**Background**

Steam generators in nuclear plants have collector flanges whose threaded stud holes must be checked for cracks at each outage. Doing it by hand keeps people close to a contaminated flange. An inspection contractor needs a remote controlled manipulator that takes an eddy current probe down the thread of each hole, supplied with a practice flange for training and instrument setting. It is built to order, two a year, by a small special-machine firm with its own machining and fitting shop. Its suppliers cover castings, mouldings, sheet metal, gears, springs, printing, plating and electronics.

**Goals**

- Test all forty holes in one hour of running time, with at most one visit to the flange in between.
- Cover the full 95 mm of thread.
- Carry a probe of up to 0.5 kg, with 2 N m available to turn it.
- Withstand 60 N m about the flange's axis.
- If the probe misses a hole, press on the flange with no more than 40 N. If it jams, stop unaided.
- Show the operator the hole.

**Constraints**

- Flange: bore 460 mm; sealing face 460 to 554 mm, 3 mm proud, not to be marked; a second raised ring, 704 to 790 mm, equally high.
- Holes: M48 x 5 (ISO 261), twenty each on circles of 620 and 860 mm, with 25 mm clear below the thread. They are the only angular reference.
- Manipulator at most 40 kg, lifted by two people.
- Working room: 600 mm radius, 1,000 mm above the flange.
- Console supply: 24 V, 120 W for the motors, with a separate control feed and CAN bus.
- IP54; damp, contaminated surroundings.
- Emergency stop to ISO 13850.
- The practice flange repeats these interfaces, with sample threads on both circles and reference flaws 0.5, 1 and 2 mm deep.

## Design

**What forty holes ask for**

The holes lie at radii of 310 and 430 mm, 18° apart. The machine therefore needs a turn of more than 342°, two radii, and a probe that advances exactly 5 mm per turn. One hour for forty holes allows 90 s each.

The worst loads act at 430 mm. Head and spindle, estimated at 9 kg, give 38 N m there, and the arm adds about 2 N m. A blocked downward feed pushes the head up, as worked out below.

**Standing on the bore, reaching outward**

| Choice | Option | Result |
|---|---|---|
| Carrier | Turret centred in the bore | Chosen: one rotation and a 120 mm slide |
| | Cross slides | Two strokes of 860 mm, with a frame over the whole flange |
| | Ring rail round the rim | The brief gives no rim to clamp on |
| Radius | Slide set by hand | Chosen: one change, one visit |
| | Motor slide | A third drive and its cables, used once per flange |
| Probe feed | Spindle with the hole's own lead | Chosen: turn and feed cannot disagree |
| | Separate turn and lift motors | One more drive, and any loss of step between the two pulls on the thread |
| Index | Gearhead plus 7:1 gear pair | Chosen |
| | 150:1 gearhead alone | 0.12 × 150 = 18 N m, and 22 arcmin is 2.75 mm at 430 mm |

Four acetal posts centre the 500 mm base plate with 0.4 mm of play on diameter. Acetal shoes stand on the sealing face. Four jaws with acetal tyres press on the bore: 1.2 N m on an M6 thumb screw gives 1.2/(0.2 × 0.006) = 1 kN. At friction 0.2 they hold 4 × 1,000 × 0.2 × 0.23 = 184 N m, against the index axis's 60 N m.

**Finding the first hole**

A setting plug with a 42.4 mm body stands in an open stud hole. With the index at home and the jaws loose, the base is turned until the nose ring touches the plug's 54 mm collar. The centres are then 27 + 34 = 61 mm apart, so the hole lies 11.3° on (8.1° on the outer circle). An arm camera shows the nose, and the hole through the nose's window.

**Turning the arm**

An 18-tooth bronze pinion runs round a fixed 126-tooth stainless gear, module 1.5. With the gearhead that makes 1,050:1 and 3 rpm.

| Axis | Needed | Available |
|---|---|---|
| Index | About 6 N m to start 1.9 kg m² in 0.1 s, plus friction and the motor's own rotor | 30 N m rated, limited to 60 N m |
| Probe turn | About 0.5 N m: overload pin up to 0.4, lifting 0.07, slip ring 0.02 | 1.5 N m rated; clutch slips at 2.5 N m |

Gravity does not load the index, so it has no brake. At 430 mm the gearhead's backlash becomes 0.39 mm and the mesh adds 0.27 mm. Approaching from one side takes up most of this, and the probe can swing more than 1 mm in its socket. One crossed roller ring, 100 x 140 x 16, carries the turret.

The arm is an 80 x 70 mm channel. As a plain cantilever it sags about 0.04 mm under the head. At full reach 101 mm of slide remains in it. The 0.1 mm of play then lets the spindle drop by 0.1 × 155/101 = 0.15 mm. A side clamp holds the slide.

**Screwing the probe in and getting it back**

The second motor drives through an 18:1 gearhead, a slip clutch and a 2:1 belt to a keyed sleeve. This turns a hollow Tr28 x 5 spindle through a fixed nut at 87 rpm, or 7.3 mm/s. The lead angle is 3.6° and the friction angle about 9°, so the spindle holds itself. At the clutch's 2.5 N m the key sees 200 N, or under 7 MPa on the thread crests left beside the keyway.

The probe floats 12 mm on a spring of 8 N preload and 1 N/mm. A switch stops the feed at 7 mm, leaving 5 mm, or 0.7 s.

Inside the thread both leads are equal and the float cannot act. A sprung pin therefore releases the probe at an estimated 0.25 to 0.4 N m going in, and the switch opens within 1.4 turns. Coming out, an upright wall drives the probe with all that the clutch gives, about 2.3 N m after lifting, the slip ring and the key's friction (0.2 × 200 = 40 N, or 0.11 N m at the nut).

If the switch sticks, the motor must be limited to 0.8 N m going down; this isn't in the model yet, and the clutch alone would allow 890 N. The limit gives 230 N of thrust at friction 0.2 and 285 N at 0.15. The higher figure gives 285 × 0.43 = 123 N m at the turret, or about 95 N m net of the weight of the arm and of the head without its spindle, which then rests on the flange.

**Pieces for two machines a year**

No tooling pays at this volume, so pieces are cut, folded or bent from stock.

| Pieces | Material | Process and what it asks |
|---|---|---|
| Base plate, foot blocks, arm, slide, covers of the head | Aluminium 6061-T6 | Milled; cutter radii in pockets |
| Hub, drum, column | Aluminium 6061-T6 | Turned, then drilled or milled |
| Index gear | Stainless 304 | Hobbed; body below the tooth root |
| Pinion, sleeve, key, nut, probe stem | Phosphor bronze | Turned, milled or hobbed; runs on stainless |
| Spindle | Stainless 316 | Threaded on tube; 10 mm relief |
| Jaws, nose, probe holder, test sleeves | Stainless 304 | Turned; the nose's window milled |
| Shoes, tyres, posts, nose ring, wiper, probe | Acetal | Turned or milled; soft on the flange |
| Junction box, lid, flat covers | Aluminium 5052-H32 | Laser cut; box folded at 3 mm radius |
| Stay | Stainless 304 tube | Bent |
| Practice flange | Steel S235, zinc plated | Laser cut, lands machined |

Gearmotors, bearings, clutch, belt, slip ring, switches, camera, handles and connectors are bought.

**Cables on a machine that turns**

The junction box turns with the column, so only the cables from the console follow the index, hung with slack. Loops at the head allow the 120 mm extension. The probe makes up to 48 turns, so its leads pass an eight-way slip ring. A tube beside the spindle stops the ring's still side from turning and carries the measuring cable down.

The stop button opens two circuits, and its relay needs a console reset.

**Building and servicing**

Posts, handles and clamps go on the plate first, then the stop ring, the gear, the hub with its bearing already on it, the drum and the column. The index drive is lowered into mesh and shifted up to 0.3 mm to set backlash; two screws free it again. The head is built on the bench, slid into the arm, and the arm is clamped on the column by one star knob.

**Check against the brief**

| Target | Verdict |
|---|---|
| Forty holes in one hour, one visit | Met by calculation: 2 × 232/7.3 + 1 = 65 s each, 43 min plus the radius change |
| 95 mm of thread | Met by calculation: at turn-back the upper coil's centre is 5.75 mm past its end; with a full pitch of float taken up only 0.75 mm is left, so to be tested |
| 0.5 kg probe, 2 N m | 0.5 kg met: 14 N with spring and holder, under 1 MPa on the 3.5 mm dogs; coming out, 2 N m met by calculation: a clutch of 2 N m would leave about 1.8 N m at the probe, so it slips at 2.5 N m (a tenth low, 2.25 − 0.09 − 0.10 = 2.06), to be tested, with the belt to be checked for up to 1.1 × 1.25/0.0134 = 103 N; missed going in, where the overload pin lets go at 0.25 to 0.4 N m so that a jam stops; the buyer is to be asked whether 2 N m is needed there |
| 60 N m on the index | Met by calculation at the teeth: 635 N, or 635/(12 × 1.5 × 0.31) = 114 MPa in the bronze pinion, against about 300 MPa yield as drawn bar; the gearbox's rating for 60/7 = 8.6 N m is to be confirmed; to be tested |
| Missed hole, 40 N | Met by calculation while the float switch works: about 21 N at the switch, 26 N at the float's end, with a 0.5 kg probe; missed if it sticks, with up to 285 N of thrust at 0.8 N m plus the spindle's weight; a second float switch in series must then stop the feed, its room to be worked out |
| Jam stops unaided | To be tested; pin release depends on friction; coming out, the clutch only slips, so the driver must be set to stop when the turn switch no longer pulses |
| View of the hole | Met by calculation: a closed nose would cover the hole at the test position, so nose and ring are open toward the camera, 44 mm wide and 64 mm high. From the lens, 146 mm above the holes, the line to a hole's near edge clears the raised rings by 13 mm (5 mm on the outer circle), and the line to its far edge passes the nose at most 60 mm up; beside a clamp, a lock knob may hide 20 mm of an inner hole's 48 mm |
| Sealing face unmarked | To be tested: in place only acetal touches it and the nose ring passes 1 mm above; the posts can strike it while the base is lowered, so they are acetal too, and the jaws' steel ends lie 2 mm up in their tyres |
| 40 kg | Estimated 34 kg, 17 kg for each of two people; 110 kg with the practice flange; to be weighed |
| 600 mm radius, 1,000 mm height | Met: 533 mm at the grip, 870 mm with the probe fully up |
| 24 V, 120 W | Not shown: one axis's 5 A peak is already 24 × 5 = 120 W, so the drivers' current limits must leave room for the other axis, which its motor holds; control feed and CAN bus reach both drivers |
| IP54, ISO 13850 | To be tested; cleaning off contamination isn't shown while the spindle lies bare |
| Practice flange | Met for bore, raised rings, hole circles and sample threads (two on each circle, each with the three flaws); missed for the other 36 holes, which are plain at 49 mm and too wide for the setting plug; the buyer is to be asked whether four threaded holes suffice |

Weak spots:

- With the jaws loose, the thrust of a stuck switch could lift the base, so that case relies on them until the second float switch is in.
- The jaw screws pass the sides of the nose's window at 16 mm, or 10 mm when backed out by 6 mm, with no guard, and a finger fits through the window to the probe. Clamps are set only with the stop pressed. The operating instructions also have the supply plug pulled from the box first, and kept out until hands are clear; the index then homes again. A guard must be worked out before release.
- The spindle's thread stands bare above the nut; a cover that closes from 264 to 24 mm has to be found.
- The radiation life of drivers, camera and acetal is unproven; the buyer is to give the dose, for comparison with the makers' limits.

The second float switch is not in the model that follows. Next:

1. Find the room for the second float switch; release waits for it.
2. Check the belt at 103 N; release waits for this too.
3. Get the buyer's two answers and the dose; release waits for all three.
4. Work out the guard between the jaw screws and the nose's window; release waits for it.

design.py (build123d, millimetres) builds the pieces and their assembly, and ends with product, the parts list, where each made piece names the folder of its shop programs. Its other words: bodies: what moves as one, the first standing still; joins: how the copies of a body hold; joints: a tree, each at 0 in the pose drawn; after: joints that move first; holds_by: the pair that keeps a setting, or hand, or load; stops: copies that meet at the end of a range; loops: pins that close a linkage; couples: gears, screws, belts and cables; followers: pushed along until they touch; springs: their two ends; cables: drawn only; order: each copy with the way it comes from, and how far; show: about six seconds of the product at work; comes_out: pulls right out; pushed: stays until it is moved on; yearly: how many are made in a year; spec: the ratings, loads, sizes and flows of such a product; drives: what moves each axis; tools: tool points with their payload. Part 1 of 4:

FILE: design.py
"""Remote controlled manipulator that tests the M48 stud holes of a collector flange by eddy current, on its practice flange."""

import math
from typing import NamedTuple

from build123d import *


# ---------------------------------------------------------------- sizes

# Practice flange and its legs
flange_d, flange_bore, flange_t, ring_h = 945, 460, 17, 3
seal_ring_d, middle_ring = 554, (704, 790)
inner_circle, outer_circle, stud_holes, stud_hole_d = 310, 430, 20, 49
stud_d, stud_pitch = 48, 5  # M48 x 5, ISO 261
leg_d, leg_h, leg_spigot = 80, 103, 56
leg_places = [(outer_circle, -144), (inner_circle, -54), (outer_circle, 36), (inner_circle, 126)]
flange_z = leg_h + flange_t
edge_break = 0.5  # under the flange and the base plate, where hands lift them, and at their open holes

# Base
base_angle, quarters = 8.5, (0, 90, 180, 270)
plate_d, plate_t, plate_z, plate_bore = 500, 12, 158, 136
plate_top = plate_z + plate_t
post_d, post_h, post_play = 30, 56, 0.4
post_r = (flange_bore - post_play - post_d) / 2
handle_d, handle_span, handle_h, handle_bend, handle_r = 18, 128, 55, 24, 210
clamp_r, foot_w, foot_h, foot_screw = 220, 64, 26, 22
shoe_l, shoe_h, shoe_screw, shoe_sunk = 20, 9, 9.5, 0.8
jaw_d, jaw_head, jaw_h, jaw_head_h, tyre_d, tyre_h, tyre_bore = 24, 30, 48, 5.8, 34, 17, 18
tyre_face = 14  # from the jaw's axis to the face that lies in the flange's bore
jaw_sunk = 2  # the jaw's steel end lies so far up in its tyre, and cannot strike the sealing face
jaw_r = flange_bore / 2 - tyre_face
jaw_slot_x, jaw_slot_l, jaw_pocket_h, draw_screw_h = -6.5, 7, 6, 11
draw_screw_l, draw_washer_t, draw_seat_d, draw_seat = 35, 1.6, 13, 8
draw_spring_h = 3.1  # two pairs of disc springs, 3.4 free, keep 1 kN on the jaw
lock_l, lock_w, lock_h, lock_boss, lock_boss_h, lock_screw = 32, 36, 10, 15, 8, 12.5
foot_z = plate_z - foot_h
jaw_z = plate_z - jaw_pocket_h - jaw_h
base_cover_d, sheet_t, ring_t = 172, 2, 4

# Index axis
index_angle, index_range = 13.5, 190
module, gear_teeth, pinion_teeth, backlash, tooth_lead_in = 1.5, 126, 18, 0.03, 1.5
dowel_seat, hub_dowel_seat, dowel_lead_in = 8, 10, 0.5
gear_h, gear_face, gear_bolt_r, gear_foot = 22, 12, 77.5, 168
roller_bore, roller_d, roller_w, roller_shoulders = 100, 140, 16, (110, 129)  # crossed roller ring RB 10016
nip = 0.1  # the roller ring stands so far out of both seats, so that the clamp rings bear on it
roller_z = plate_top + gear_h - roller_w + nip
hub_z = roller_z + nip
hub_pilot, hub_bolt_r, hub_ring_r, hub_seat = 46, 32, 45, 6
drum_d, drum_bore, drum_h, drum_t, drum_gap = 270, 248, 35, 6, 1
drum_step_d, drum_outer_t = 180, 12
drum_top = plate_top + drum_gap + drum_h
hub_h = drum_top - drum_t - hub_z
seal_groove, seal_groove_h = (252, 267), 7
drive_r, drive_angle, drive_plugs = module * (gear_teeth + pinion_teeth) / 2, 190, 80
drive_flange_w, drive_flange_t, drive_flange_sunk, drive_flange_arc, drive_screw_arc = 44, 4, 3.5, 20, 27
mesh_setting = 0.3  # the flange shifts so far each way in its pocket, to set the backlash
pinion_face, pinion_h, pinion_recess = 14, 23, 3.5
peg_d, peg_r, peg_angle = 13, 104.5, 85
stop_ring_d, stop_lug_w, stop_lug_r, stop_pin_r, stop_swing = 194, 10, 109, 94, 18
home_r, home_angle = 117, 40
column_d, column_flats, column_h, column_foot, column_foot_h, column_room = 100, 80, 144, 128, 12, 100
arm_dowel_x = 26

# Gearmotors
gearhead_w, gearhead_corner, gearhead_h, gearhead_pilot, gearhead_bolt_r = 42, 6, 62, 22, 16
shaft_d, shaft_shoulder, shaft_end, shaft_key_z = 10, 4, 23, -13.5
motor_w, motor_h, driver_w, driver_h, driver_shift = 52, 42, 62, 53, 5
motor_socket_x, motor_sockets, plug_l = -46, (130, 149), 50

# Junction box, from the middle of its front
box_w, box_h, box_deep = 210, 200, 75.5
box_t, box_bend, box_gap = 3, 3, 0.3
box_clear = 1  # the column's back flat stands so far out, and keeps the box off the arm
box_x, box_y, box_z, box_row = -5, column_flats / 2 + box_clear, 334, 40
gasket_t, gasket_w, lid_margin = 5, 8, 4  # the spacers let the rim sink 1.5 into the foam
spacer_l, stud_foot, seal_washer_t = 75, 1, 1
box_screws = [(x - box_x, z) for x in (-20, 20) for z in (-72, -2)]
front_glands = [(-78, 77), (-78, 51), (89, -24), (89, -47), (89, -70)]
side_glands = [(26, 66), (52, 66), (39, 38)]
box_spacers = [(-93, 88), (93, 88), (-78, -88), (78, -88)]
supply_x, video_x, vent_x, button_x, supply_screw = -83, -37, -5, 71, 15
supply_flange = (44, 40, 4)
signal_x = 29  # the eddy current instrument's socket
seal_t, seal_gap = 1, 0.85  # flat rubber seals, free and squeezed
board_w, board_h, board_t, board_x, board_z, board_lift = 130, 100, 1.6, -3, -9, 10
board_screws = [(x, y) for x in (-60, 60) for y in (-45, 45)]
holder_w, holder_deep, holder_h, holder_z, holder_screw = 64, 56, 12, 309, 26.5
setting_plug_d, setting_plug_l, plug_collar, plug_collar_h, plug_neck, plug_knob, plug_knob_z, plug_top = 42.4, 32, 54, 9, 14, 28, 20, 31

# Arm, from the column's axis
arm_z, arm_w, arm_h, arm_end = drum_top + column_h, 80, 70, 275
channel_x, channel_w, channel_floor, channel_top, channel_corner = 44, 64, 8, 66, 9.5
cover_t, cover_slot_x, cover_slot_w = 3, 168, 56
cover_screws = [(54 + 42 * k, y) for k in range(6) for y in (-35.5, 35.5)]  # one pair stands over the slide's tail at full reach
arm_washer_d, arm_washer_t = 72, 4
knob_x, knob_z, clamp_stud_l, slide_stop_x = 188, 41, 30, 255
extension = outer_circle - inner_circle
lug_l, lug_t, lug_base, lug_w, lug_pivot, lug_screw = 28, 8, 5, 14, 20, 10
camera_x, camera_tilt, camera_drop, camera_plug_x = 126, 35, 7, 18

# Clips of the spindle switches' leads
lead_d, clip_w, clip_t, clip_reach = 3, 8, 1.5, 8
pair_bore = 2 * lead_d
front_clip_x, front_clip_z, under_clip = -26.5, (47, 25), (166, -23)
head_clip_x, cover_clip_y, arm_clip_x, back_clip_z, arch_z = -21.5, 20, 222, 15, 432
signal_d, signal_clip_x, signal_clip_z, signal_loop_z = 5, -6, 45, 384  # the measuring cable, and its clip and loop on the head's back

# Head, from the spindle's axis and the arm's underside
slide_tail, slide_play, head_back, head_front = -256, 0.1, arm_end - inner_circle, 32
pad_back, tongue_front, tongue_w, cap_front, cap_chamfer = -138, 45, 60, 54, 8
cap_screws, grip_z = [(39, 13), (39, 57)], 31
cap_relief = 0.3  # the cap seats on the tongue's end alone, and its cheeks stay so far off the head
deck_t, belt_floor, belt_room = 5, 46.5, (21, 30)
well_w, well_floor, belt_draw = 26, 40, 25  # the clutch drops into the wide part of the belt's loop, and is drawn back along this well
slide_pocket = (-198, 96, 48, 42, 10)  # middle, length, width, depth, corner
stop_groove_w, stop_groove_h = 6.2, 5
drain_d, wick_l, weep_x = 4, 10, 222  # the clutch's well drains through a wick into the stop groove, and on through the arm's floor
belt_pitch, small_teeth, large_teeth, belt_w, belt_z, belt_centres = 3, 28, 56, 9, 50, 73.8  # HTD 276-3M-9
ball_bore, ball_d, ball_w, ball_z = 40, 52, 7, (7, 31)  # bearing 61808-2RS
ball_seat, ball_float = ball_bore + 0.01, 0.2  # k6 on the sleeve, end float in the slide
pulley_bore, pulley_z, pulley_h, pulley_screw_z = 36, 47.5, 20.5, 64
key_w, key_l, key_y, key_back, key_z = 8, 56, 11, 13.45, 40  # a peg key; the edges of its back lie in the sleeve's bore
key_peg_d, key_peg_pitch, key_peg_top = 6, 35, 17.5
lower_wiper_d, lower_wiper_t = 34, 3
motor_plate_front, motor_plate_screws = -46, [(x, y) for x in (-130, -117) for y in (-19, 19)]
housing_back, housing_w, housing_d, housing_h, housing_bore, housing_spigot = -44, 76, 58, 44, 34, 1.5
housing_screws = [(x, y) for x in (-20, 24) for y in (-32, 32)]
bottom_screws = [(x, y) for x in (-29, 26) for y in (-33, 33)]
nut_d, nut_flange_h, nut_neck, nut_h, nut_spigot, nut_spigot_h, nut_relief, nut_bolt_r, nut_seat = 60, 24, 44, 58, 38, 6, 26, 23, 20
nut_z = arm_z + arm_h + housing_h
wiper_cap_d, wiper_cap_h = 52, 14
wiper_flange_h, wiper_neck, wiper_minor, wiper_major, wiper_tip = 5, 33, 22.7, 28.2, 1.95
blunt_r, blunt_w, blunt_h, blunt_arc = 12, 4.6, 1.8, 110
sensor_angle, sensor_l, mount_t, mount_w, mount_screw = 210, 50, 10, 22, 7.5
turn_post_r, turn_post_h, turn_sensor_z = 36, 66, 474
top_block_r, top_block_h, collar_middle = 27.5, 26, 331
bar_w, bar_t, bar_y, bar_l, bar_screw, nose_screws = 20, 8, 35, 218, 5.5, (20, 60)
nose_d, nose_bore, nose_h, nose_z, nose_seat, nose_ring_h = 76, 52, 80, 130, 56, 6
barb_z, barb_d, barb_groove, nose_ring_d = 3, 56.6, 57, 68  # the ring snaps into the nose
nose_window_w, nose_window_h, nose_window_corner = 44, 64, 6  # the camera's line to an inner hole's far edge passes the nose 60 up
ring_pin_d, ring_pin_l, ring_pin_r, ring_pin_seat = 3, 10, 31, 6  # keeps the ring's gap under the nose's window

# Spindle and probe
spindle_d, spindle_bore, spindle_z, lead = 28, 12, 320, 5  # Tr28 x 5, ISO 2904
thread_from, thread_to, journal_d, journal_l = 158, 475, 22, 40
spindle_root, spindle_tip, nut_minor, nut_major, nut_tip, flank = 22.5, 1.7, 23, 28.5, 1.85, 30
thread_chamfer, crest_break = 3, 0.2  # the chamfer runs out beyond the thread's root, so that no tooth ends in a feather edge
feed_down, feed_up, turn_back = 235, 5, 232
keyway_to = arm_z + key_z + key_l / 2 + feed_down - spindle_z  # its end is the feed's lower stop
count_groove_to, count_groove_floor = turn_sensor_z + feed_down + key_w - spindle_z, 12  # the keyway runs on, too shallow for the key, for the turn switch
socket_bore, socket_h, shank_d, probe_float, dog_d = 16, 64, 15.5, 12, 3.5  # a pitch of float finds the thread; at 7 the float switch opens, and 5 are left to stop in
switch_seat_h, float_switch_x, float_switch_l, float_switch_gap, lead_slot_x, lead_slot_w = 6, 3.3, 25, 1, -2.7, 4
magnet_d, magnet_h = 10, 2  # a ring round the lead, so that the float switch sees it at every angle of its seat
collar_d, collar_h = 36, 14
probe_holder_d, probe_holder_h, probe_holder_z, shank_l, stem_d, stem_l = 30, 18, 289, 41, 12, 16
stem_flange_t, stem_spigot, stem_bolt_r, stem_dog_z, stem_groove_d, lead_bore = 3, 4, 10.5, 5, 8, 5
contact_d, contact_l, contact_flat, probe_plug_l, jack_d, jack_l = 8, 12, 3.5, 6, 2.5, 11  # a four-pole jack of 2.5
drive_pin_d, drive_pin_x, pin_head_d, pin_head_l, pin_lift, pin_chamfer = 4, -10.5, 5, 8, 1.8, 0.6
pin_notch_d, pin_notch_h, ramp_foot = 4.2, 2, -1.6
pin_spring_d, pin_spring_wire, pin_spring_free, pin_spring_fitted = 4.6, 0.7, 19.5, 16  # 10 N, and 16 N at the ramp's top
shoe_d, shoe_root, shoe_tip, probe_shoe_h, probe_d, probe_h, probe_bore = 47.6, 42.3, 1.3, 22, 32, 46, 8
pilot_d, pilot_h = 42.2, 5  # centres the shoe in the stud hole's core of 42.6 before the threads meet
coil_d, coil_h, coil_r, ferrite_d, ferrite_r = 5, 4, 16.5, 1, 23.3
spring_d, spring_wire, spring_free = 15, 1.2, 38  # 8 N, 15 N at the switch and 20 N at the float's end
switch_seat_z = spindle_z + socket_h - switch_seat_h
spring_fitted = switch_seat_z - (probe_holder_z + probe_holder_h + shank_l)
top_d, top_h, top_screw_z, lid_h = 50, 135, 11, 9
top_room, lid_spigot, lid_screw_angles = 42, 10, (30, 150)
top_z = spindle_z + thread_to
slip_bolt_r, slip_rotor_d, slip_flat, slip_flange_t, slip_ring_l = 15, 12, 5.2, 3, 47
slip_drum_d, slip_drum = 16, (-30, -6)  # the drum of rings, between the housing's two bearings
swivel_d, swivel_h, swivel_neck, swivel_neck_h = 56, 45, 32, 12
swivel_socket, swivel_floor, swivel_room, swivel_thread, swivel_recess_d, swivel_recess = 14, 16, 30.5, 32, 38, 4
swivel_plug_d, swivel_plug_l, swivel_plug_flat, swivel_plug_play, swivel_plug_lift = 8, 7, 3.2, 0.06, 0.3
swivel_z = top_z + top_h + lid_h + 1

# Torque stay behind the spindle: a tube from the swivel cap, which slides through an eye of the wiper cap and carries the measuring cable
stay_d, stay_wall, stay_bend, stay_r, stay_angle = 10, 1, 20, 80, 71
stay_from, stay_z, stay_screw_r, stay_end_z, stay_bush_l = 17, 24, 22, 510, 6
stay_drop = swivel_z + stay_z - stay_end_z
eye_w, eye_slot_l, eye_play, eye_blend = 20, 13, 0.4, 6.5

# ---------------------------------------------------------------- features

UP, DOWN, EAST, WEST, NORTH, SOUTH = (0, 0, 1), (0, 0, -1), (1, 0, 0), (-1, 0, 0), (0, 1, 0), (0, -1, 0)
STANDING, HANGING = (Align.CENTER, Align.CENTER, Align.MIN), (Align.CENTER, Align.CENTER, Align.MAX)
PITCH = {3: 0.5, 4: 0.7, 5: 0.8, 6: 1, 8: 1.25, 10: 1.5, 12: 1.75}
CLEARANCE = {3: 3.4, 4: 4.5, 5: 5.5, 6: 6.6, 8: 9, 10: 11, 12: 13}
COUNTERBORE = {4: 8, 6: 11}
HEX_KEY = {3: 2.5, 4: 3, 5: 4, 6: 5, 8: 6, 10: 8}
COUNTERSINK = 2.24  # head of ISO 10642, in screw diameters


class Holes(NamedTuple):
    """Like holes that enter at places and run along way. d is the screw's size, or the hole's if it is drilled or reamed.
    seat is how deep the screw's head is sunk, or the lead-in of a reamed or tapped hole."""

    kind: str  # drilled, reamed, tapped, clearance, countersunk or counterbored
    d: float
    depth: float
    places: list
    way: tuple = DOWN
    blind: bool = False
    seat: float = 0
    pitch: float = 0


def mouth_of(h):
    return (COUNTERSINK * h.d if h.kind == "countersunk" else h.d) + 2 * h.seat


def has_cone(h):
    return h.kind == "countersunk" or h.kind in ("reamed", "tapped") and h.seat > 0


def polar(r, angle, z=0):
    return (r * math.cos(math.radians(angle)), r * math.sin(math.radians(angle)), z)


def bolt_circle(r, count, z=0, first=0):
    return [polar(r, first + 360 * k / count, z) for k in range(count)]


def turned_copies(points, angles, z):
    return [tuple(Vector(x, y, z).rotate(Axis.Z, a)) for a in angles for x, y in points]


def level(points, z):
    return [(x, y, z) for x, y in points]


def facing(place, way):
    """A location whose z points along way."""
    return Location(Plane(place, z_dir=way))


def radial(kind, d, outside, depth, angle, z, **words):
    """One hole from a diameter toward the axis."""
    return Holes(kind, d, depth, [polar(outside / 2, angle, z)], polar(-1, angle), **words)


def cut_holes(*groups):
    """Takes the holes out of the part that is being built."""
    for h in groups:
        with Locations(*[facing(p, h.way) for p in h.places]):
            d = CLEARANCE[h.d] if h.kind in ("clearance", "countersunk", "counterbored") else h.d
            Cylinder(d / 2, h.depth, align=STANDING, mode=Mode.SUBTRACT)
            if h.kind == "tapped" and h.blind:
                pitch = h.pitch or PITCH[h.d]
                Cylinder(round(h.d - pitch + 0.01, 1) / 2, h.depth + 3 * pitch, align=STANDING, mode=Mode.SUBTRACT)
            elif h.kind == "reamed" and h.blind:
                Cylinder((h.d - 0.2) / 2, h.depth + 1, align=STANDING, mode=Mode.SUBTRACT)
            elif h.kind == "counterbored":
                Cylinder(COUNTERBORE[h.d] / 2, h.seat, align=STANDING, mode=Mode.SUBTRACT)
            if has_cone(h):
                Cone(mouth_of(h) / 2, d / 2, (mouth_of(h) - d) / 2, align=STANDING, mode=Mode.SUBTRACT)


def half_section(outside, inside=None):
    """Half of a turned piece. Both sides run upward through (diameter, z, chamfer, radius); the last two may be left off."""
    corners = outside + (inside or [(0, outside[0][1]), (0, outside[-1][1])])[::-1]
    with BuildSketch(Plane.XZ) as section:
        Polygon(*[(c[0] / 2, c[1]) for c in corners], align=None)
        for d, z, *edge in corners:
            if edge:
                corner = section.vertices().sort_by_distance((d / 2, z, 0))[0]
                fillet(corner, edge[1]) if len(edge) > 1 else chamfer(corner, edge[0])
    return section.sketch


def block(x0, x1, width, z0, z1, mode=Mode.ADD):
    """Adds a block that lies evenly about y = 0."""
    with Locations((x0, 0, z0)):
        Box(x1 - x0, width, z1 - z0, align=(Align.MIN, Align.CENTER, Align.MIN), mode=mode)


def rod(d, z0, z1, mode=Mode.ADD):
    with Locations((0, 0, z0)):
        Cylinder(d / 2, z1 - z0, align=STANDING, mode=mode)


def cut_flutes(d, count, z0, z1):
    """Cuts a straight knurl into a rim."""
    with Locations((0, 0, z0)), PolarLocations(d / 2, count):
        Cylinder(0.7 * d / count, z1 - z0, align=STANDING, mode=Mode.SUBTRACT)


def hexagon(flats, z):
    with BuildSketch(Plane.XY.offset(z)) as outline:
        RegularPolygon(flats / 2, 6, major_radius=False)
    return outline.sketch


def wrap(small, large, z):
    """The outline round a circle at the probe motor and one at the spindle."""
    lean = math.degrees(math.asin((large - small) / belt_centres))
    a, b = Vector(polar(small, 90 + lean)) - Vector(belt_centres, 0), Vector(polar(large, 90 + lean))
    with BuildSketch(Plane.XY.offset(z)) as outline:
        with BuildLine():
            Line(a, b)
            ThreePointArc(b, (large, 0), (b.X, -b.Y))
            Line((b.X, -b.Y), (a.X, -a.Y))
            ThreePointArc((a.X, -a.Y), (-belt_centres - small, 0), a)
        make_face()
    return outline.sketch


def tooth_gaps(teeth, z):
    """The gaps of an involute gear of 20 degrees, with a tooth on +x."""
    pitch_r, pressure = module * teeth / 2, math.radians(20)
    base, root, tip = pitch_r * math.cos(pressure), pitch_r - 1.25 * module, pitch_r + 1.2 * module

    def half_gap(r):
        roll = math.acos(min(base / r, 1))
        return math.degrees(math.pi / teeth / 2 + backlash / pitch_r / 2 - (math.tan(pressure) - pressure) + math.tan(roll) - roll)

    radii = [max(base, root) + (tip - max(base, root)) * k / 5 for k in range(6)]
    with BuildSketch() as gap:
        with BuildLine():
            for side in (1, -1):
                Spline(*[polar(r, side * half_gap(r)) for r in radii])
                if root < base:
                    Line(polar(root, side * half_gap(base)), polar(base, side * half_gap(base)))
            for r in (root, tip):
                ThreePointArc(polar(r, -half_gap(r)), (r, 0), polar(r, half_gap(r)))
        make_face()
    with BuildSketch(Plane.XY.offset(z)) as gaps:
        with PolarLocations(0, teeth, 180 / teeth):
            add(gap.sketch)
    return gaps.sketch


def cut_helix(floor_d, open_d, tip, angle, first, last):
    """Cuts a right-hand groove, one turn at each lead; on +x it lies at first, and on up to last."""
    mouth = tip + abs(open_d - floor_d) * math.tan(math.radians(angle / 2))
    with BuildPart(mode=Mode.PRIVATE) as turn:
        with BuildLine() as path:
            Helix(lead, lead, floor_d / 2)
        with BuildSketch(Plane.XZ):
            Polygon((floor_d / 2, -tip / 2), (open_d / 2, -mouth / 2), (open_d / 2, mouth / 2), (floor_d / 2, tip / 2), align=None)
        sweep(path=path.line, is_frenet=True)
    with Locations(*[(0, 0, first + lead * k) for k in range(round((last - first) / lead))]):
        add(turn.part, mode=Mode.SUBTRACT)


# ---------------------------------------------------------------- practice flange

leg_holes = [polar(r, a) for r, a in leg_places]
plain_holes = [p for r in (inner_circle, outer_circle) for p in bolt_circle(r, stud_holes) if min(math.dist(p, q) for q in leg_holes) > 1]
ring_chamfer, flange_chamfer = 1.5, 1


def make_practice_flange():
    top = flange_t + ring_h
    with BuildPart() as flange:
        revolve(half_section(
            [(flange_d, 0, edge_break), (flange_d, flange_t, flange_chamfer), (middle_ring[1], flange_t), (middle_ring[1], top, ring_chamfer), (middle_ring[0], top, ring_chamfer),
             (middle_ring[0], flange_t), (seal_ring_d, flange_t), (seal_ring_d, top, ring_chamfer)],
            [(flange_bore, 0, edge_break), (flange_bore, top, ring_chamfer)]), Axis.Z)
        cut_holes(Holes("drilled", stud_hole_d, top, plain_holes, UP), Holes("drilled", leg_spigot, top, leg_holes, UP))
        for d, places, upper in ((stud_hole_d, plain_holes, flange_chamfer), (leg_spigot, leg_holes, edge_break)):
            with Locations(*[(x, y, flange_t) for x, y, _ in places]):
                Cone(d / 2, d / 2 + upper, upper, align=HANGING, mode=Mode.SUBTRACT)
            with Locations(*places):
                Cone(d / 2 + edge_break, d / 2, edge_break, align=STANDING, mode=Mode.SUBTRACT)
    return flange.part


sleeve_thread_from = 25
# Reference flaws in the thread's root, on which the instrument is set: height and depth
notches, notch_w, notch_saw = [(105, 0.5), (90, 1), (75, 2)], 0.5, 25
test_sleeve_section = (
    [(leg_d, 0, 2), (leg_d, leg_h, 0.5), (leg_spigot - 0.16, leg_h), (leg_spigot - 0.16, flange_z, 0.5)],
    [(50, 0, 1), (50, sleeve_thread_from), (stud_d, sleeve_thread_from), (stud_d, flange_z, 0.5)])


def make_test_sleeve():
    with BuildPart() as sleeve:
        revolve(half_section(*test_sleeve_section), Axis.Z)
        with Locations(*[((stud_d - notch_saw) / 2 + depth, 0, z) for z, depth in notches]):
            Cylinder(notch_saw / 2, notch_w, align=STANDING, mode=Mode.SUBTRACT)
    return sleeve.part


# ---------------------------------------------------------------- base

diagonals = [a + 45 for a in quarters]
to_base = index_angle - base_angle
foot_screws = [(x, y) for x in (-foot_screw, foot_screw) for y in (-foot_screw, foot_screw)]
post_holes = Holes("countersunk", 8, plate_t, bolt_circle(post_r, 4, plate_t, 45))
handle_holes = Holes("clearance", 8, plate_t, turned_copies([(handle_r, -handle_span / 2), (handle_r, handle_span / 2)], diagonals, plate_t))
lock_taps = Holes("tapped", 4, plate_t, turned_copies([(clamp_r, -lock_screw), (clamp_r, lock_screw)], quarters, plate_t))
base_cover_taps = Holes("tapped", 4, plate_t, bolt_circle(gear_bolt_r, 3, plate_t, 30))
gear_dowel, stop_pin, home_flag = polar(gear_bolt_r, 210), polar(stop_pin_r, peg_angle + to_base), polar(home_r, home_angle + to_base)
base_plate_holes = [
    post_holes, handle_holes, lock_taps, base_cover_taps,
    Holes("clearance", 8, plate_t, bolt_circle(clamp_r, 4, plate_t)),
    Holes("tapped", 5, plate_t, bolt_circle(gear_bolt_r, 6, plate_t)),
    Holes("tapped", 6, plate_t, turned_copies([(clamp_r + x, y) for x, y in foot_screws], quarters, plate_t) + level([home_flag[:2]], plate_t), seat=edge_break)]
base_dowel_holes = Holes("reamed", 6, dowel_seat, level([gear_dowel[:2], stop_pin[:2]], plate_t), blind=True)


def make_base_plate():
    with BuildPart() as plate:
        revolve(half_section([(plate_d, 0, edge_break), (plate_d, plate_t, 1)], [(plate_bore, 0, edge_break), (plate_bore, plate_t, 0.5)]), Axis.Z)
        cut_holes(*base_plate_holes, base_dowel_holes)
    return plate.part


def make_base_cover():
    with BuildPart() as cover:
        rod(base_cover_d, 0, sheet_t)
        cut_holes(Holes("clearance", 4, sheet_t, [(x, y, 0) for x, y, _ in base_cover_taps.places], UP))
    return cover.part


post_section = ([(post_d - 6, 0), (post_d, 8), (post_d, post_h, 0.5)],)
post_tap = Holes("tapped", 8, 16, [(0, 0, post_h)], blind=True)


def make_centring_post():  # of acetal, since it can strike the sealing face while the base is lowered
    with BuildPart() as post:
        revolve(half_section(*post_section), Axis.Z)
        cut_holes(post_tap)
    return post.part


foot_holes = Holes("clearance", 6, foot_h, level(foot_screws, foot_h))
foot_taps = Holes("tapped", 4, 11, [(foot_screw, y, 0) for y in (-shoe_screw, shoe_screw)], UP, blind=True)
draw_hole = Holes("clearance", 6, foot_w / 2, [(foot_w / 2, 0, draw_screw_h)], WEST)
draw_spring_seat = Holes("drilled", draw_seat_d, draw_seat, draw_hole.places, WEST, blind=True)
jaw_slots = [(jaw_d + 0.2, foot_h), (jaw_head + 0.4, jaw_pocket_h)]


def make_foot_block():
    with BuildPart() as foot:
        with BuildSketch():
            RectangleRounded(foot_w, foot_w, 2)
        extrude(amount=foot_h)
        for width, depth in jaw_slots:
            with BuildSketch(Plane.XY.offset(foot_h)), Locations((jaw_slot_x, 0)):
                SlotCenterToCenter(jaw_slot_l, width)
            extrude(amount=-depth, mode=Mode.SUBTRACT)
        cut_holes(foot_holes, foot_taps, draw_hole, draw_spring_seat)
    return foot.part


shoe_holes = Holes("countersunk", 4, shoe_h, [(0, y, 0) for y in (-shoe_screw, shoe_screw)], UP, seat=shoe_sunk)
shoe_windows = Holes("drilled", COUNTERBORE[6], shoe_h, [(0, y, 0) for y in (-foot_screw, foot_screw)], UP)


def make_shoe():
    with BuildPart() as shoe:
        with BuildSketch():
            RectangleRounded(shoe_l, foot_w, 2)
        extrude(amount=shoe_h)
        cut_holes(shoe_holes, shoe_windows)
    return shoe.part


jaw_section = ([(tyre_bore + 0.08, jaw_sunk, 1), (tyre_bore + 0.08, tyre_h), (jaw_d, tyre_h, 0.5), (jaw_d, jaw_h), (jaw_head, jaw_h, 0.3), (jaw_head, jaw_h + jaw_head_h, 0.5)],)
jaw_tap = radial("tapped", 6, jaw_d, 17, 0, foot_z + draw_screw_h - jaw_z, blind=True)


def make_jaw():  # a diamond knurl on its spigot keeps the tyre on a hot flange
    with BuildPart() as jaw:
        revolve(half_section(*jaw_section), Axis.Z)
        cut_holes(jaw_tap)
    return jaw.part


tyre_section = ([(tyre_d, 0, 4), (tyre_d, tyre_h, 0.5)], [(tyre_bore, 0), (tyre_bore, tyre_h, 0.5)])


def make_jaw_tyre():  # its face has the bore's radius, and bears 1 kN at under 4 MPa
    with BuildPart() as tyre:
        revolve(half_section(*tyre_section), Axis.Z)
        with Locations((-jaw_r, 0, 0)):
            Cylinder(flange_bore / 2, tyre_h, align=STANDING, rotation=(0, 0, 180), mode=Mode.INTERSECT)
    return tyre.part


lock_block_holes = [
    Holes("tapped", 8, lock_h + lock_boss_h, [(0, 0, lock_h + lock_boss_h)]),
    Holes("countersunk", 4, lock_h, [(0, y, lock_h) for y in (-lock_screw, lock_screw)])]


def make_lock_block():
    with BuildPart() as lock:
        with BuildSketch():
            RectangleRounded(lock_l, lock_w, 2)
        extrude(amount=lock_h)
        rod(lock_boss, lock_h, lock_h + lock_boss_h)
        cut_holes(*lock_block_holes)
    return lock.part


# ---------------------------------------------------------------- index axis

gear_tip, gear_step = module * (gear_teeth + 2), ring_t + 0.3
gear_section = (
    [(plate_bore - 0.2, -3, 0.5), (plate_bore - 0.2, 0), (gear_foot, 0, 0.3), (gear_foot, gear_step), (180, gear_step, 0.3), (180, gear_h - gear_face),
     (gear_tip, gear_h - gear_face), (gear_tip, gear_h, tooth_lead_in)],
    [(roller_shoulders[1], -3, 0.5), (roller_shoulders[1], roller_z - plate_top), (roller_d, roller_z - plate_top), (roller_d, gear_h, 0.5)])
gear_holes = [Holes("clearance", 5, gear_h, bolt_circle(gear_bolt_r, 6, gear_h)), Holes("reamed", 6.02, gear_h, [gear_dowel], UP, seat=dowel_lead_in)]


def make_index_gear():
    with BuildPart() as gear:
        revolve(half_section(*gear_section), Axis.Z)
        extrude(tooth_gaps(gear_teeth, gear_h), -gear_face, mode=Mode.SUBTRACT)
        cut_holes(*gear_holes)
    return gear.part


outer_ring_d, inner_ring_bore = 172, 76


def make_outer_clamp_ring():
    with BuildPart() as ring:
        rod(outer_ring_d, 0, ring_t)
        rod(roller_shoulders[1], 0, ring_t, Mode.SUBTRACT)
        cut_holes(Holes("clearance", 5, ring_t, bolt_circle(gear_bolt_r, 6), UP))
    return ring.part


def make_inner_clamp_ring():
    with BuildPart() as ring:
        rod(roller_shoulders[0], 0, ring_t)
        rod(inner_ring_bore, 0, ring_t, Mode.SUBTRACT)
        cut_holes(Holes("clearance", 4, ring_t, bolt_circle(hub_ring_r, 6, 0, 30), UP))
    return ring.part


def make_stop_ring():  # the turret's peg carries it along until its notch meets the stop pin
    with BuildPart() as ring:
        with BuildSketch():
            Circle(stop_ring_d / 2)
            Rectangle(stop_lug_r, stop_lug_w, align=(Align.MAX, Align.CENTER))
            Circle(gear_foot / 2 + 0.25, mode=Mode.SUBTRACT)
            for shift, radius in ((0, stop_pin_r), (1, stop_pin_r + 3)):
                end = stop_swing + math.degrees(3 / stop_pin_r) - math.degrees(3.3 / radius)
                SlotArc(Edge.make_circle(radius, start_angle=-end, end_angle=end), 6.6, mode=Mode.SUBTRACT)
        extrude(amount=ring_t)
    return ring.part


hub_section = (
    [(roller_bore, 0, 0.5), (roller_bore, roller_w - nip), (roller_shoulders[0], roller_w - nip, 0.3), (roller_shoulders[0], hub_h, 0.3), (hub_pilot - 0.04, hub_h), (hub_pilot - 0.04, hub_h + 12, 1)],
    [(34, 0, 0.5), (34, hub_h + 12, 0.5)])
hub_dowel = polar(hub_bolt_r, 30)[:2]
hub_holes = [
    Holes("counterbored", 6, hub_h, bolt_circle(hub_bolt_r, 6), UP, seat=hub_seat),
    Holes("tapped", 4, 10, bolt_circle(hub_ring_r, 6, 0, 30), UP, blind=True)]
hub_dowel_hole = Holes("reamed", 6, hub_dowel_seat, level([hub_dowel], hub_h), blind=True)


def make_hub():
    with BuildPart() as hub:
        revolve(half_section(*hub_section), Axis.Z)
        cut_holes(*hub_holes, hub_dowel_hole)
    return hub.part


peg_h = drum_h - drum_outer_t
drum_section = (
    [(drum_d, 0, 0.3), (drum_d, drum_h, 1)],
    [(drum_bore, 0, 0.3), (drum_bore, peg_h), (drum_step_d, peg_h, 0.5), (drum_step_d, drum_h - drum_t), (hub_pilot, drum_h - drum_t, 0.5), (hub_pilot, drum_h, 0.5)])
gearhead_bolts = [p[:2] for p in bolt_circle(gearhead_bolt_r, 4, 0, 45)]
pinion_tip, pocket_floor = module * (pinion_teeth + 2), drum_h - drive_flange_sunk
pinion_way = Holes("drilled", pinion_tip + 1, drum_outer_t, [polar(drive_r, drive_angle, drum_h)])
drum_holes = [
    Holes("clearance", 6, drum_t, bolt_circle(hub_bolt_r, 6, drum_h)),
    Holes("tapped", 6, pocket_floor - peg_h, [polar(drive_r, drive_angle + a, pocket_floor) for a in (-drive_screw_arc, drive_screw_arc)]),
    Holes("tapped", 12, drum_outer_t, [polar(home_r, home_angle, drum_h)], pitch=1),
    Holes("countersunk", 6, drum_outer_t, [polar(peg_r, peg_angle, drum_h)])]
drum_dowel_hole = Holes("reamed", 6.02, drum_t, level([hub_dowel], drum_h - drum_t), UP, seat=dowel_lead_in)


def drive_outline(width, angle, z):
    """The drive flange's outline, or its pocket's: an arc along the pinion's path."""
    with BuildSketch(Plane.XY.offset(z)) as outline:
        SlotArc(Edge.make_circle(drive_r, start_angle=-drive_flange_arc, end_angle=drive_flange_arc), width, rotation=angle)
    return outline.sketch


def make_drum():
    with BuildPart() as drum:
        revolve(half_section(*drum_section), Axis.Z)
        with BuildSketch():
            Circle(seal_groove[1] / 2)
            Circle(seal_groove[0] / 2, mode=Mode.SUBTRACT)
        extrude(amount=seal_groove_h, mode=Mode.SUBTRACT)
        extrude(drive_outline(drive_flange_w, drive_angle, pocket_floor), drive_flange_sunk, UP, mode=Mode.SUBTRACT)
        cut_holes(*drum_holes, drum_dowel_hole, pinion_way)
    return drum.part


drive_flange_holes = [
    Holes("countersunk", 4, drive_flange_t, [(drive_r + x, y, 0) for x, y, _ in turned_copies(gearhead_bolts, [drive_plugs - drive_angle], 0)], UP),
    Holes("clearance", 6, drive_flange_t, [polar(drive_r, a, drive_flange_t) for a in (-drive_screw_arc, drive_screw_arc)])]
drive_flange_pilot = Holes("drilled", gearhead_pilot + 0.2, drive_flange_t, [(drive_r, 0, 0)], UP)


def make_drive_flange():  # two screws free the index drive from above, with a long bit, and its pinion comes out with it
    with BuildPart() as flange:
        extrude(drive_outline(drive_flange_w - 2 * mesh_setting, 0, 0), drive_flange_t, UP)
        cut_holes(drive_flange_pilot, *drive_flange_holes)
    return flange.part


peg_section = ([(peg_d, 0, 0.5), (peg_d, peg_h, 0.5)],)
peg_tap = Holes("tapped", 6, 15, [(0, 0, peg_h)], blind=True)


def make_stop_peg():
    with BuildPart() as peg:
        revolve(half_section(*peg_section), Axis.Z)
        cut_holes(peg_tap)
    return peg.part


pinion_keyway = (3, 6.4)  # DIN 6885 keyway, its width and reach
pinion_section = (
    [(pinion_tip, 0, tooth_lead_in), (pinion_tip, pinion_face), (20, pinion_face), (20, pinion_h, 0.5)],
    [(15, 0), (15, pinion_recess), (shaft_d, pinion_recess), (shaft_d, pinion_h, 0.5)])


def make_pinion():
    with BuildPart() as pinion:
        revolve(half_section(*pinion_section), Axis.Z)
        extrude(tooth_gaps(pinion_teeth, 0), pinion_face, mode=Mode.SUBTRACT)
        block(0, pinion_keyway[1], pinion_keyway[0], 0, pinion_h, Mode.SUBTRACT)
    return pinion.part


column_section = (
    [(column_foot, 0, 0.5), (column_foot, 6), (column_d + 6, column_foot_h), (column_d, column_foot_h), (column_d, column_h)],
    [(hub_pilot, 0, 0.5), (hub_pilot, column_room), (0, column_room), (0, column_h)])
column_foot_holes = [
    Holes("tapped", 6, 18, bolt_circle(hub_bolt_r, 6), UP, blind=True),
    Holes("reamed", 6.02, 10, level([hub_dowel], 0), UP, blind=True, seat=dowel_lead_in)]
column_top_holes = [
    Holes("tapped", 12, 26, [(0, 0, column_h)], blind=True),
    Holes("reamed", 8, 14, [(x, 0, column_h) for x in (-arm_dowel_x, arm_dowel_x)], blind=True)]
column_back_holes = Holes("tapped", 6, 12, [(x + box_x, box_y, z + box_z - drum_top) for x, z in box_screws], SOUTH, blind=True)
column_front_holes = Holes("tapped", 4, 10, [(x, -column_flats / 2, holder_z + holder_h / 2 - drum_top) for x in (-holder_screw, holder_screw)], NORTH, blind=True)


def make_column():
    with BuildPart() as column:
        revolve(half_section(*column_section), Axis.Z)
        with BuildSketch(Plane.XY.offset(column_foot_h)):
            Circle(column_foot / 2)
            with Locations((0, box_clear / 2)):
                Rectangle(column_flats, column_flats + box_clear, mode=Mode.SUBTRACT)
        extrude(amount=column_h, mode=Mode.SUBTRACT)
        cut_holes(*column_foot_holes, *column_top_holes, column_back_holes, column_front_holes)
    return column.part


holder_seat = 38
holder_holes = Holes("counterbored", 4, holder_deep, [(x, -holder_deep / 2, holder_h / 2) for x in (-holder_screw, holder_screw)], NORTH, seat=holder_seat)


def make_plug_holder():
    with BuildPart() as holder:
        with BuildSketch():
            RectangleRounded(holder_w, holder_deep, 1)
            Circle(setting_plug_d / 2 + 0.2, mode=Mode.SUBTRACT)
        extrude(amount=holder_h)
        cut_holes(holder_holes)
    return holder.part


setting_plug_section = (
    [(setting_plug_d, -setting_plug_l, 0, 4), (setting_plug_d, 0), (plug_collar, 0, 0.5), (plug_collar, plug_collar_h, 0.5), (plug_neck, plug_collar_h),
     (plug_neck, plug_knob_z), (plug_knob, plug_knob_z), (plug_knob, plug_top, 1)],)


# It clocks the base to the stud holes, and stands in the open beside the nose, with its body in a hole's core of 42.6 and its collar on the flange.
# With the index at home, the stop button pressed, the supply plug pulled and the jaws loose, the base is turned by its handles until the nose ring touches the collar:
# the hole then lies 11.3 degrees on (8.1 on the outer circle). The jaws are drawn tight, the supply comes back, the arm swings back, and the setting plug is lifted out by its knob.
# The probe stays in its holder, and the collar is too wide to fall into the nose.
def make_setting_plug():
    with BuildPart() as plug:
        revolve(half_section(*setting_plug_section), Axis.Z)
    return plug.part


# ---------------------------------------------------------------- junction box

box_corner = box_bend + box_t
grommet_place = (polar(home_r, home_angle)[0] - box_x, polar(home_r, home_angle)[1] - box_y)
box_standoffs = [(board_x + x, board_z + y) for x, y in board_screws]
gland_hole = 12.2
box_front_holes = [(gland_hole, front_glands), (CLEARANCE[6], box_screws)]
box_top_holes = [
    (20.2, [(supply_x, box_row), (video_x, box_row)]), (gland_hole, [(vent_x, box_row), (signal_x, box_row)]), (16.2, [(button_x, box_row)]),
    (CLEARANCE[3], [(supply_x, box_row - supply_screw), (supply_x, box_row + supply_screw)])]
box_side_holes, box_floor_holes = [(gland_hole, side_glands)], [(8, [grommet_place])]


def make_junction_box():
    with BuildPart() as box:
        for plane, across, along, wall in ((Plane.XY, box_w, box_h, box_h - 2 * (box_t + box_gap)), (Plane.XY.rotated((0, 90, 0)), box_h, box_w, box_w)):
            with BuildSketch(plane) as channel:
                Rectangle(across, box_deep, align=(Align.CENTER, Align.MIN))
                fillet(channel.vertices().group_by(Axis.Y)[0], box_corner)
                with Locations((0, box_t)):
                    RectangleRounded(across - 2 * box_t, 2 * box_deep, box_bend, align=(Align.CENTER, Align.MIN), mode=Mode.SUBTRACT)
            extrude(amount=along / 2 - box_corner, both=True)
            with BuildSketch(plane), Locations(*[(side * (across - box_t) / 2, box_corner) for side in (-1, 1)]):
                Rectangle(box_t, box_deep - box_corner, align=(Align.CENTER, Align.MIN))
            extrude(amount=wall / 2, both=True)
        cut_holes(
            *[Holes("drilled", d, box_t, [(x, 0, z) for x, z in at], NORTH) for d, at in box_front_holes],
            *[Holes("drilled", d, box_t, level(at, box_h / 2)) for d, at in box_top_holes],
            *[Holes("drilled", d, box_t, level(at, -box_h / 2), UP) for d, at in box_floor_holes],
            *[Holes("drilled", d, box_t, [(box_w / 2, y, z) for y, z in at], WEST) for d, at in box_side_holes])
    return box.part


def make_box_lid():
    with BuildPart() as lid:
        with BuildSketch():
            RectangleRounded(box_w + lid_margin, box_h + lid_margin, 3)
            with Locations(*box_spacers):
                Circle(CLEARANCE[4] / 2, mode=Mode.SUBTRACT)
        extrude(amount=box_t)
    return lid.part


def make_box_gasket():
    with BuildPart() as gasket:
        with BuildSketch():
            RectangleRounded(box_w + lid_margin, box_h + lid_margin, 3)
            RectangleRounded(box_w + lid_margin - 2 * gasket_w, box_h + lid_margin - 2 * gasket_w, 2, mode=Mode.SUBTRACT)
        extrude(amount=gasket_t)
    return gasket.part


# Keyed headers of the junction board: middle, number of pins, pitch. Only headers with the same pin-out share a series and a pin count
headers = {
    "J1": ((38, 38), 4, 3.96), "J2": ((-42, 38), 4, 2.5), "J3": ((54, 22), 2, 3.96), "J4": ((-54, 22), 2, 3.96),
    "J5": ((50, 0), 5, 2.5), "J6": ((-48.75, 4), 7, 2.5), "J7": ((14, 38), 8, 2.5), "J8": ((-14, -40), 3, 2.5),
    "J9": ((-50, -12), 3, 2.5), "J10": ((-50, -28), 3, 2.5), "J11": ((-34, -40), 4, 2), "J12": ((-4, 38), 2, 2.5),
    "J13": ((8, -26), 8, 2), "J14": ((11, -16), 5, 2)}


def make_junction_board():
    with BuildPart() as board:
        with BuildSketch():
            Rectangle(board_w, board_h)
            with Locations(*board_screws):
                Circle(1.6, mode=Mode.SUBTRACT)
        extrude(amount=board_t)
    return board.part


# ---------------------------------------------------------------- arm

arm_top_holes = Holes("tapped", 3, 9, level(cover_screws, channel_top), blind=True)
arm_under_holes = [
    Holes("clearance", 12, arm_h, [(0, 0, 0)], UP),
    Holes("reamed", 8.02, 12, [(x, 0, 0) for x in (-arm_dowel_x, arm_dowel_x)], UP, blind=True, seat=dowel_lead_in),
    Holes("tapped", 6, channel_floor, [(slide_stop_x, 0, 0)], UP),
    Holes("tapped", 3, channel_floor, [(camera_x + x, lug_t, 0) for x in (-lug_screw, lug_screw)] + level([under_clip], 0), UP)]
arm_side_holes = [
    Holes("tapped", 8, (arm_w - channel_w) / 2, [(knob_x, -arm_w / 2, knob_z)], NORTH),
    Holes("tapped", 3, (arm_w - channel_w) / 2, [(arm_clip_x, arm_w / 2, back_clip_z)], SOUTH)]
weep_hole = Holes("drilled", drain_d, channel_floor, [(weep_x, 0, 0)], UP)


def make_arm():
    with BuildPart() as arm:
        with BuildSketch():
            Circle(column_d / 2)
            Rectangle(column_flats, arm_w, mode=Mode.INTERSECT)
            Rectangle(arm_end, arm_w, align=(Align.MIN, Align.CENTER))
        extrude(amount=arm_h)
        with BuildSketch(Plane.XY.offset(channel_floor)), Locations((channel_x, 0)):
            RectangleRounded(arm_end, channel_w, channel_corner, align=(Align.MIN, Align.CENTER))
        extrude(amount=arm_h, mode=Mode.SUBTRACT)
        block(channel_x, arm_end, arm_w, channel_top, arm_h, Mode.SUBTRACT)
        cut_holes(arm_top_holes, *arm_under_holes, *arm_side_holes, weep_hole)
    return arm.part


arm_cover_holes = Holes("countersunk", 3, cover_t, level(cover_screws, cover_t))


def make_arm_cover():
    with BuildPart() as cover:
        block(channel_x + 0.3, arm_end - 0.3, arm_w, 0, cover_t)
        with BuildSketch(), Locations((cover_slot_x, 0)):
            RectangleRounded(arm_end, cover_slot_w + 0.4, 3, align=(Align.MIN, Align.CENTER))
        extrude(amount=cover_t, mode=Mode.SUBTRACT)
        chamfer([e for e in cover.edges().filter_by(Axis.Z).group_by(Axis.X)[-1] if abs(e.center().Y) < channel_w / 2], 2)
        cut_holes(arm_cover_holes)
    return cover.part


def make_arm_washer():
    with BuildPart() as washer:
        rod(arm_washer_d, 0, arm_washer_t)
        rod(CLEARANCE[12], 0, arm_washer_t, Mode.SUBTRACT)
    return washer.part


lug_pivot_hole = Holes("clearance", 5, lug_t, [(0, -lug_t / 2, lug_pivot)], NORTH)
lug_base_holes = Holes("clearance", 3, lug_base, [(x, 0, 0) for x in (-lug_screw, lug_screw)], UP)


def make_camera_lug():
    with BuildPart() as lug:
        with BuildSketch(Plane.XZ) as outline:
            Rectangle(lug_l, lug_base, align=(Align.CENTER, Align.MIN))
            Rectangle(lug_w - 4, lug_pivot, align=(Align.CENTER, Align.MIN))
            with Locations((0, lug_pivot)):
                Circle((lug_w - 4) / 2)
            fillet([v for v in outline.vertices() if abs(v.Y - lug_base) < 0.01 and abs(v.X) < lug_w / 2], 2.1)
        extrude(amount=lug_t / 2, both=True)
        cut_holes(lug_pivot_hole, lug_base_holes)
    return lug.part


# ---------------------------------------------------------------- head

stop_groove_l = extension + stop_groove_w + 2
stop_groove_x = slide_stop_x - inner_circle - extension - 3 + stop_groove_l / 2
slide_top_holes = Holes("tapped", 4, 10, level(motor_plate_screws + housing_screws, arm_h), blind=True)
slide_under_holes = Holes("tapped", 4, 13, level(bottom_screws, deck_t), UP, blind=True)
slide_side_holes = [Holes("tapped", 4, 12, [(x, side * tongue_w / 2, z) for x, z in cap_screws], (0, -side, 0), blind=True) for side in (-1, 1)]
slide_clip_holes = [
    Holes("tapped", 3, 6, [(front_clip_x, -arm_w / 2, z) for z in front_clip_z], NORTH, blind=True),
    Holes("tapped", 3, 6, [(head_clip_x, arm_w / 2, back_clip_z), (signal_clip_x, arm_w / 2, signal_clip_z)], SOUTH, blind=True)]
drain_z = channel_floor + stop_groove_h
drain_hole = Holes("drilled", drain_d, well_floor - drain_z, [(-belt_centres, 0, drain_z)], UP)
well_ends = [(-belt_centres - 1, 0), (belt_draw - belt_centres + 1, 0)]
slide_key_hole = Holes("drilled", 7, tongue_front - belt_room[1] + 1, [(tongue_front, 0, pulley_screw_z)], WEST)  # reaches the pulley's set screw

def make_slide():
    with BuildPart() as slide:
        block(slide_tail, head_back, channel_w - slide_play, channel_floor, channel_top - slide_play)
        block(pad_back, head_back, cover_slot_w - slide_play, channel_floor, arm_h)
        block(head_back, head_front, arm_w, deck_t, arm_h)
        block(head_front, tongue_front, tongue_w, deck_t, arm_h)
        middle, length, width, depth, corner = slide_pocket
        with BuildSketch(Plane.XY.offset(channel_top)), Locations((middle, 0)):
            RectangleRounded(length, width, corner)
        extrude(amount=-depth, mode=Mode.SUBTRACT)
        extrude(wrap(*belt_room, belt_floor), arm_h, UP, mode=Mode.SUBTRACT)
        with BuildSketch(Plane.XY.offset(well_floor)):
            SlotArc(Edge.make_line(*well_ends), well_w)
        extrude(amount=arm_h, mode=Mode.SUBTRACT)
        rod(ball_d, 0, ball_z[1] + ball_w + ball_float, Mode.SUBTRACT)
        rod(ball_d - 3, 0, belt_floor, Mode.SUBTRACT)
        with Locations((0, 0, deck_t)):
            Cone(ball_d / 2 + 0.5, ball_d / 2, 0.5, align=STANDING, mode=Mode.SUBTRACT)
        with BuildSketch(Plane.XY.offset(channel_floor)), Locations((stop_groove_x, 0)):
            SlotOverall(stop_groove_l, stop_groove_w)
        extrude(amount=stop_groove_h, mode=Mode.SUBTRACT)
        cut_holes(slide_top_holes, slide_under_holes, *slide_side_holes, *slide_clip_holes, slide_key_hole, drain_hole)
    return slide.part


cap_slot_w, cap_back = tongue_w + 0.1, head_front + cap_relief
end_cap_tap = Holes("tapped", 8, cap_front - tongue_front, [(cap_front, 0, grip_z)], WEST)
end_cap_holes = [Holes("counterbored", 4, (arm_w - tongue_w) / 2, [(x, side * arm_w / 2, z) for x, z in cap_screws], (0, -side, 0), seat=4) for side in (-1, 1)]


def make_end_cap():
    with BuildPart() as cap:
        block(cap_back, cap_front, arm_w, 0, arm_h)
        chamfer(cap.edges().filter_by(Axis.Z).group_by(Axis.X)[-1], cap_chamfer)
        block(cap_back, tongue_front, cap_slot_w, 0, arm_h, Mode.SUBTRACT)
        cut_holes(end_cap_tap, *end_cap_holes)
    return cap.part


bar_tops = [(x, y) for x in (-bar_screw, bar_screw) for y in (-bar_y, bar_y)]
bottom_spigot, bottom_bore = (ball_d - 4, ball_d - 0.1), spindle_d + 2
bottom_cover_holes = [
    Holes("clearance", 4, deck_t, level(bottom_screws, deck_t)),
    Holes("countersunk", 4, deck_t, level(bar_tops, deck_t)),
    Holes("tapped", 3, deck_t, turned_copies([(top_block_r, -mount_screw), (top_block_r, mount_screw)], [sensor_angle], deck_t) + [(head_clip_x, cover_clip_y, deck_t)])]


def make_bottom_cover():
    with BuildPart() as cover:
        block(head_back, head_front, arm_w, 0, deck_t)
        rod(bottom_spigot[1], deck_t, ball_z[0])
        rod(bottom_spigot[0], deck_t, ball_z[0], Mode.SUBTRACT)
        rod(bottom_bore, 0, deck_t, Mode.SUBTRACT)
        cut_holes(*bottom_cover_holes)
    return cover.part


bar_end_holes = Holes("tapped", 4, 13, [(x, 0, bar_l) for x in (-bar_screw, bar_screw)], blind=True)
bar_side_holes = Holes("countersunk", 4, bar_t, [(0, -bar_t / 2, bar_l - arm_z + nose_z + z) for z in nose_screws], NORTH)


def make_nose_bar():
    with BuildPart() as bar:
        Box(bar_w, bar_t, bar_l, align=STANDING)
        cut_holes(bar_end_holes, bar_side_holes)
    return bar.part


seat_top = nose_ring_h + 0.5
nose_section = (
    [(nose_d, 0, 1), (nose_d, nose_h, 1)],
    [(nose_seat, 0, 0.5), (nose_seat, barb_z), (barb_groove, barb_z), (barb_groove, seat_top), (nose_bore, seat_top), (nose_bore, nose_h, 1)])
nose_floor, nose_slot_w = bar_y - bar_t / 2, bar_w + 0.1
nose_holes = [Holes("tapped", 4, nose_floor - nose_bore / 2 + 0.5, [(0, side * nose_floor, z) for z in nose_screws], (0, -side, 0)) for side in (-1, 1)]
nose_pin_hole = Holes("reamed", ring_pin_d, ring_pin_seat, [(ring_pin_r, 0, 0)], UP, blind=True)
ring_pin_hole = Holes("drilled", ring_pin_d + 0.1, ring_pin_l - ring_pin_seat + 0.5, [(ring_pin_r, 0, 0)], blind=True)


def window_outline():
    """The gap toward the camera, through the nose and its ring; it is open at the bottom."""
    with BuildSketch(Plane.YZ) as outline:
        RectangleRounded(nose_window_w, 2 * nose_window_h, nose_window_corner)
    return outline.sketch


def make_nose():
    with BuildPart() as nose:
        revolve(half_section(*nose_section), Axis.Z)
        with Locations(*[(0, y, 0) for y in (-bar_y, bar_y)]):
            Box(nose_slot_w, bar_t, nose_h, align=STANDING, mode=Mode.SUBTRACT)
        extrude(window_outline(), nose_d, WEST, mode=Mode.SUBTRACT)
        cut_holes(*nose_holes, nose_pin_hole)
    return nose.part


ring_neck, ring_neck_h = nose_seat - 0.1, barb_z + 0.1
nose_ring_section = (
    [(nose_ring_d, -nose_ring_h, 1), (nose_ring_d, 0), (ring_neck, 0), (ring_neck, ring_neck_h), (barb_d, ring_neck_h), (barb_d, barb_z + 1), (nose_seat - 0.6, nose_ring_h)],
    [(50, -nose_ring_h), (50, nose_ring_h, 1)])


def make_nose_ring():
    with BuildPart() as ring:
        revolve(half_section(*nose_ring_section), Axis.Z)
        extrude(window_outline(), nose_d, WEST, mode=Mode.SUBTRACT)
        cut_holes(ring_pin_hole)
    return ring.part


drive_sleeve_section = (
    [(ball_seat, ball_z[0], 0.5), (ball_seat, ball_z[0] + ball_w), (ball_bore + 3, ball_z[0] + ball_w), (ball_bore + 3, ball_z[1]), (ball_seat, ball_z[1]),
     (ball_seat, pulley_z, 0.5), (pulley_bore, pulley_z), (pulley_bore, pulley_z + pulley_h, 0.5)],
    [(lower_wiper_d, ball_z[0], 0.5), (lower_wiper_d, ball_z[0] + lower_wiper_t), (spindle_d + 0.1, ball_z[0] + lower_wiper_t, 0.5), (spindle_d + 0.1, pulley_z + pulley_h, 1)])
key_peg_holes = [radial("reamed", key_peg_d, d, (d - spindle_d) / 2 + 1, 90, key_z + side * key_peg_pitch / 2) for side, d in ((-1, ball_bore + 3), (1, pulley_bore))]
keyway_w, keyway_floor = key_w + 0.1, key_y - 0.2  # barely below the thread's root, so that the wiper's thread closes it


def make_drive_sleeve():
    with BuildPart() as sleeve:
        revolve(half_section(*drive_sleeve_section), Axis.Z)
        cut_holes(*key_peg_holes)
    return sleeve.part


key_h, key_pegs_h, key_peg_fit = key_back - key_y, key_peg_top - key_y, key_peg_d - 0.06
key_pegs = [(side * key_peg_pitch / 2, 0) for side in (-1, 1)]
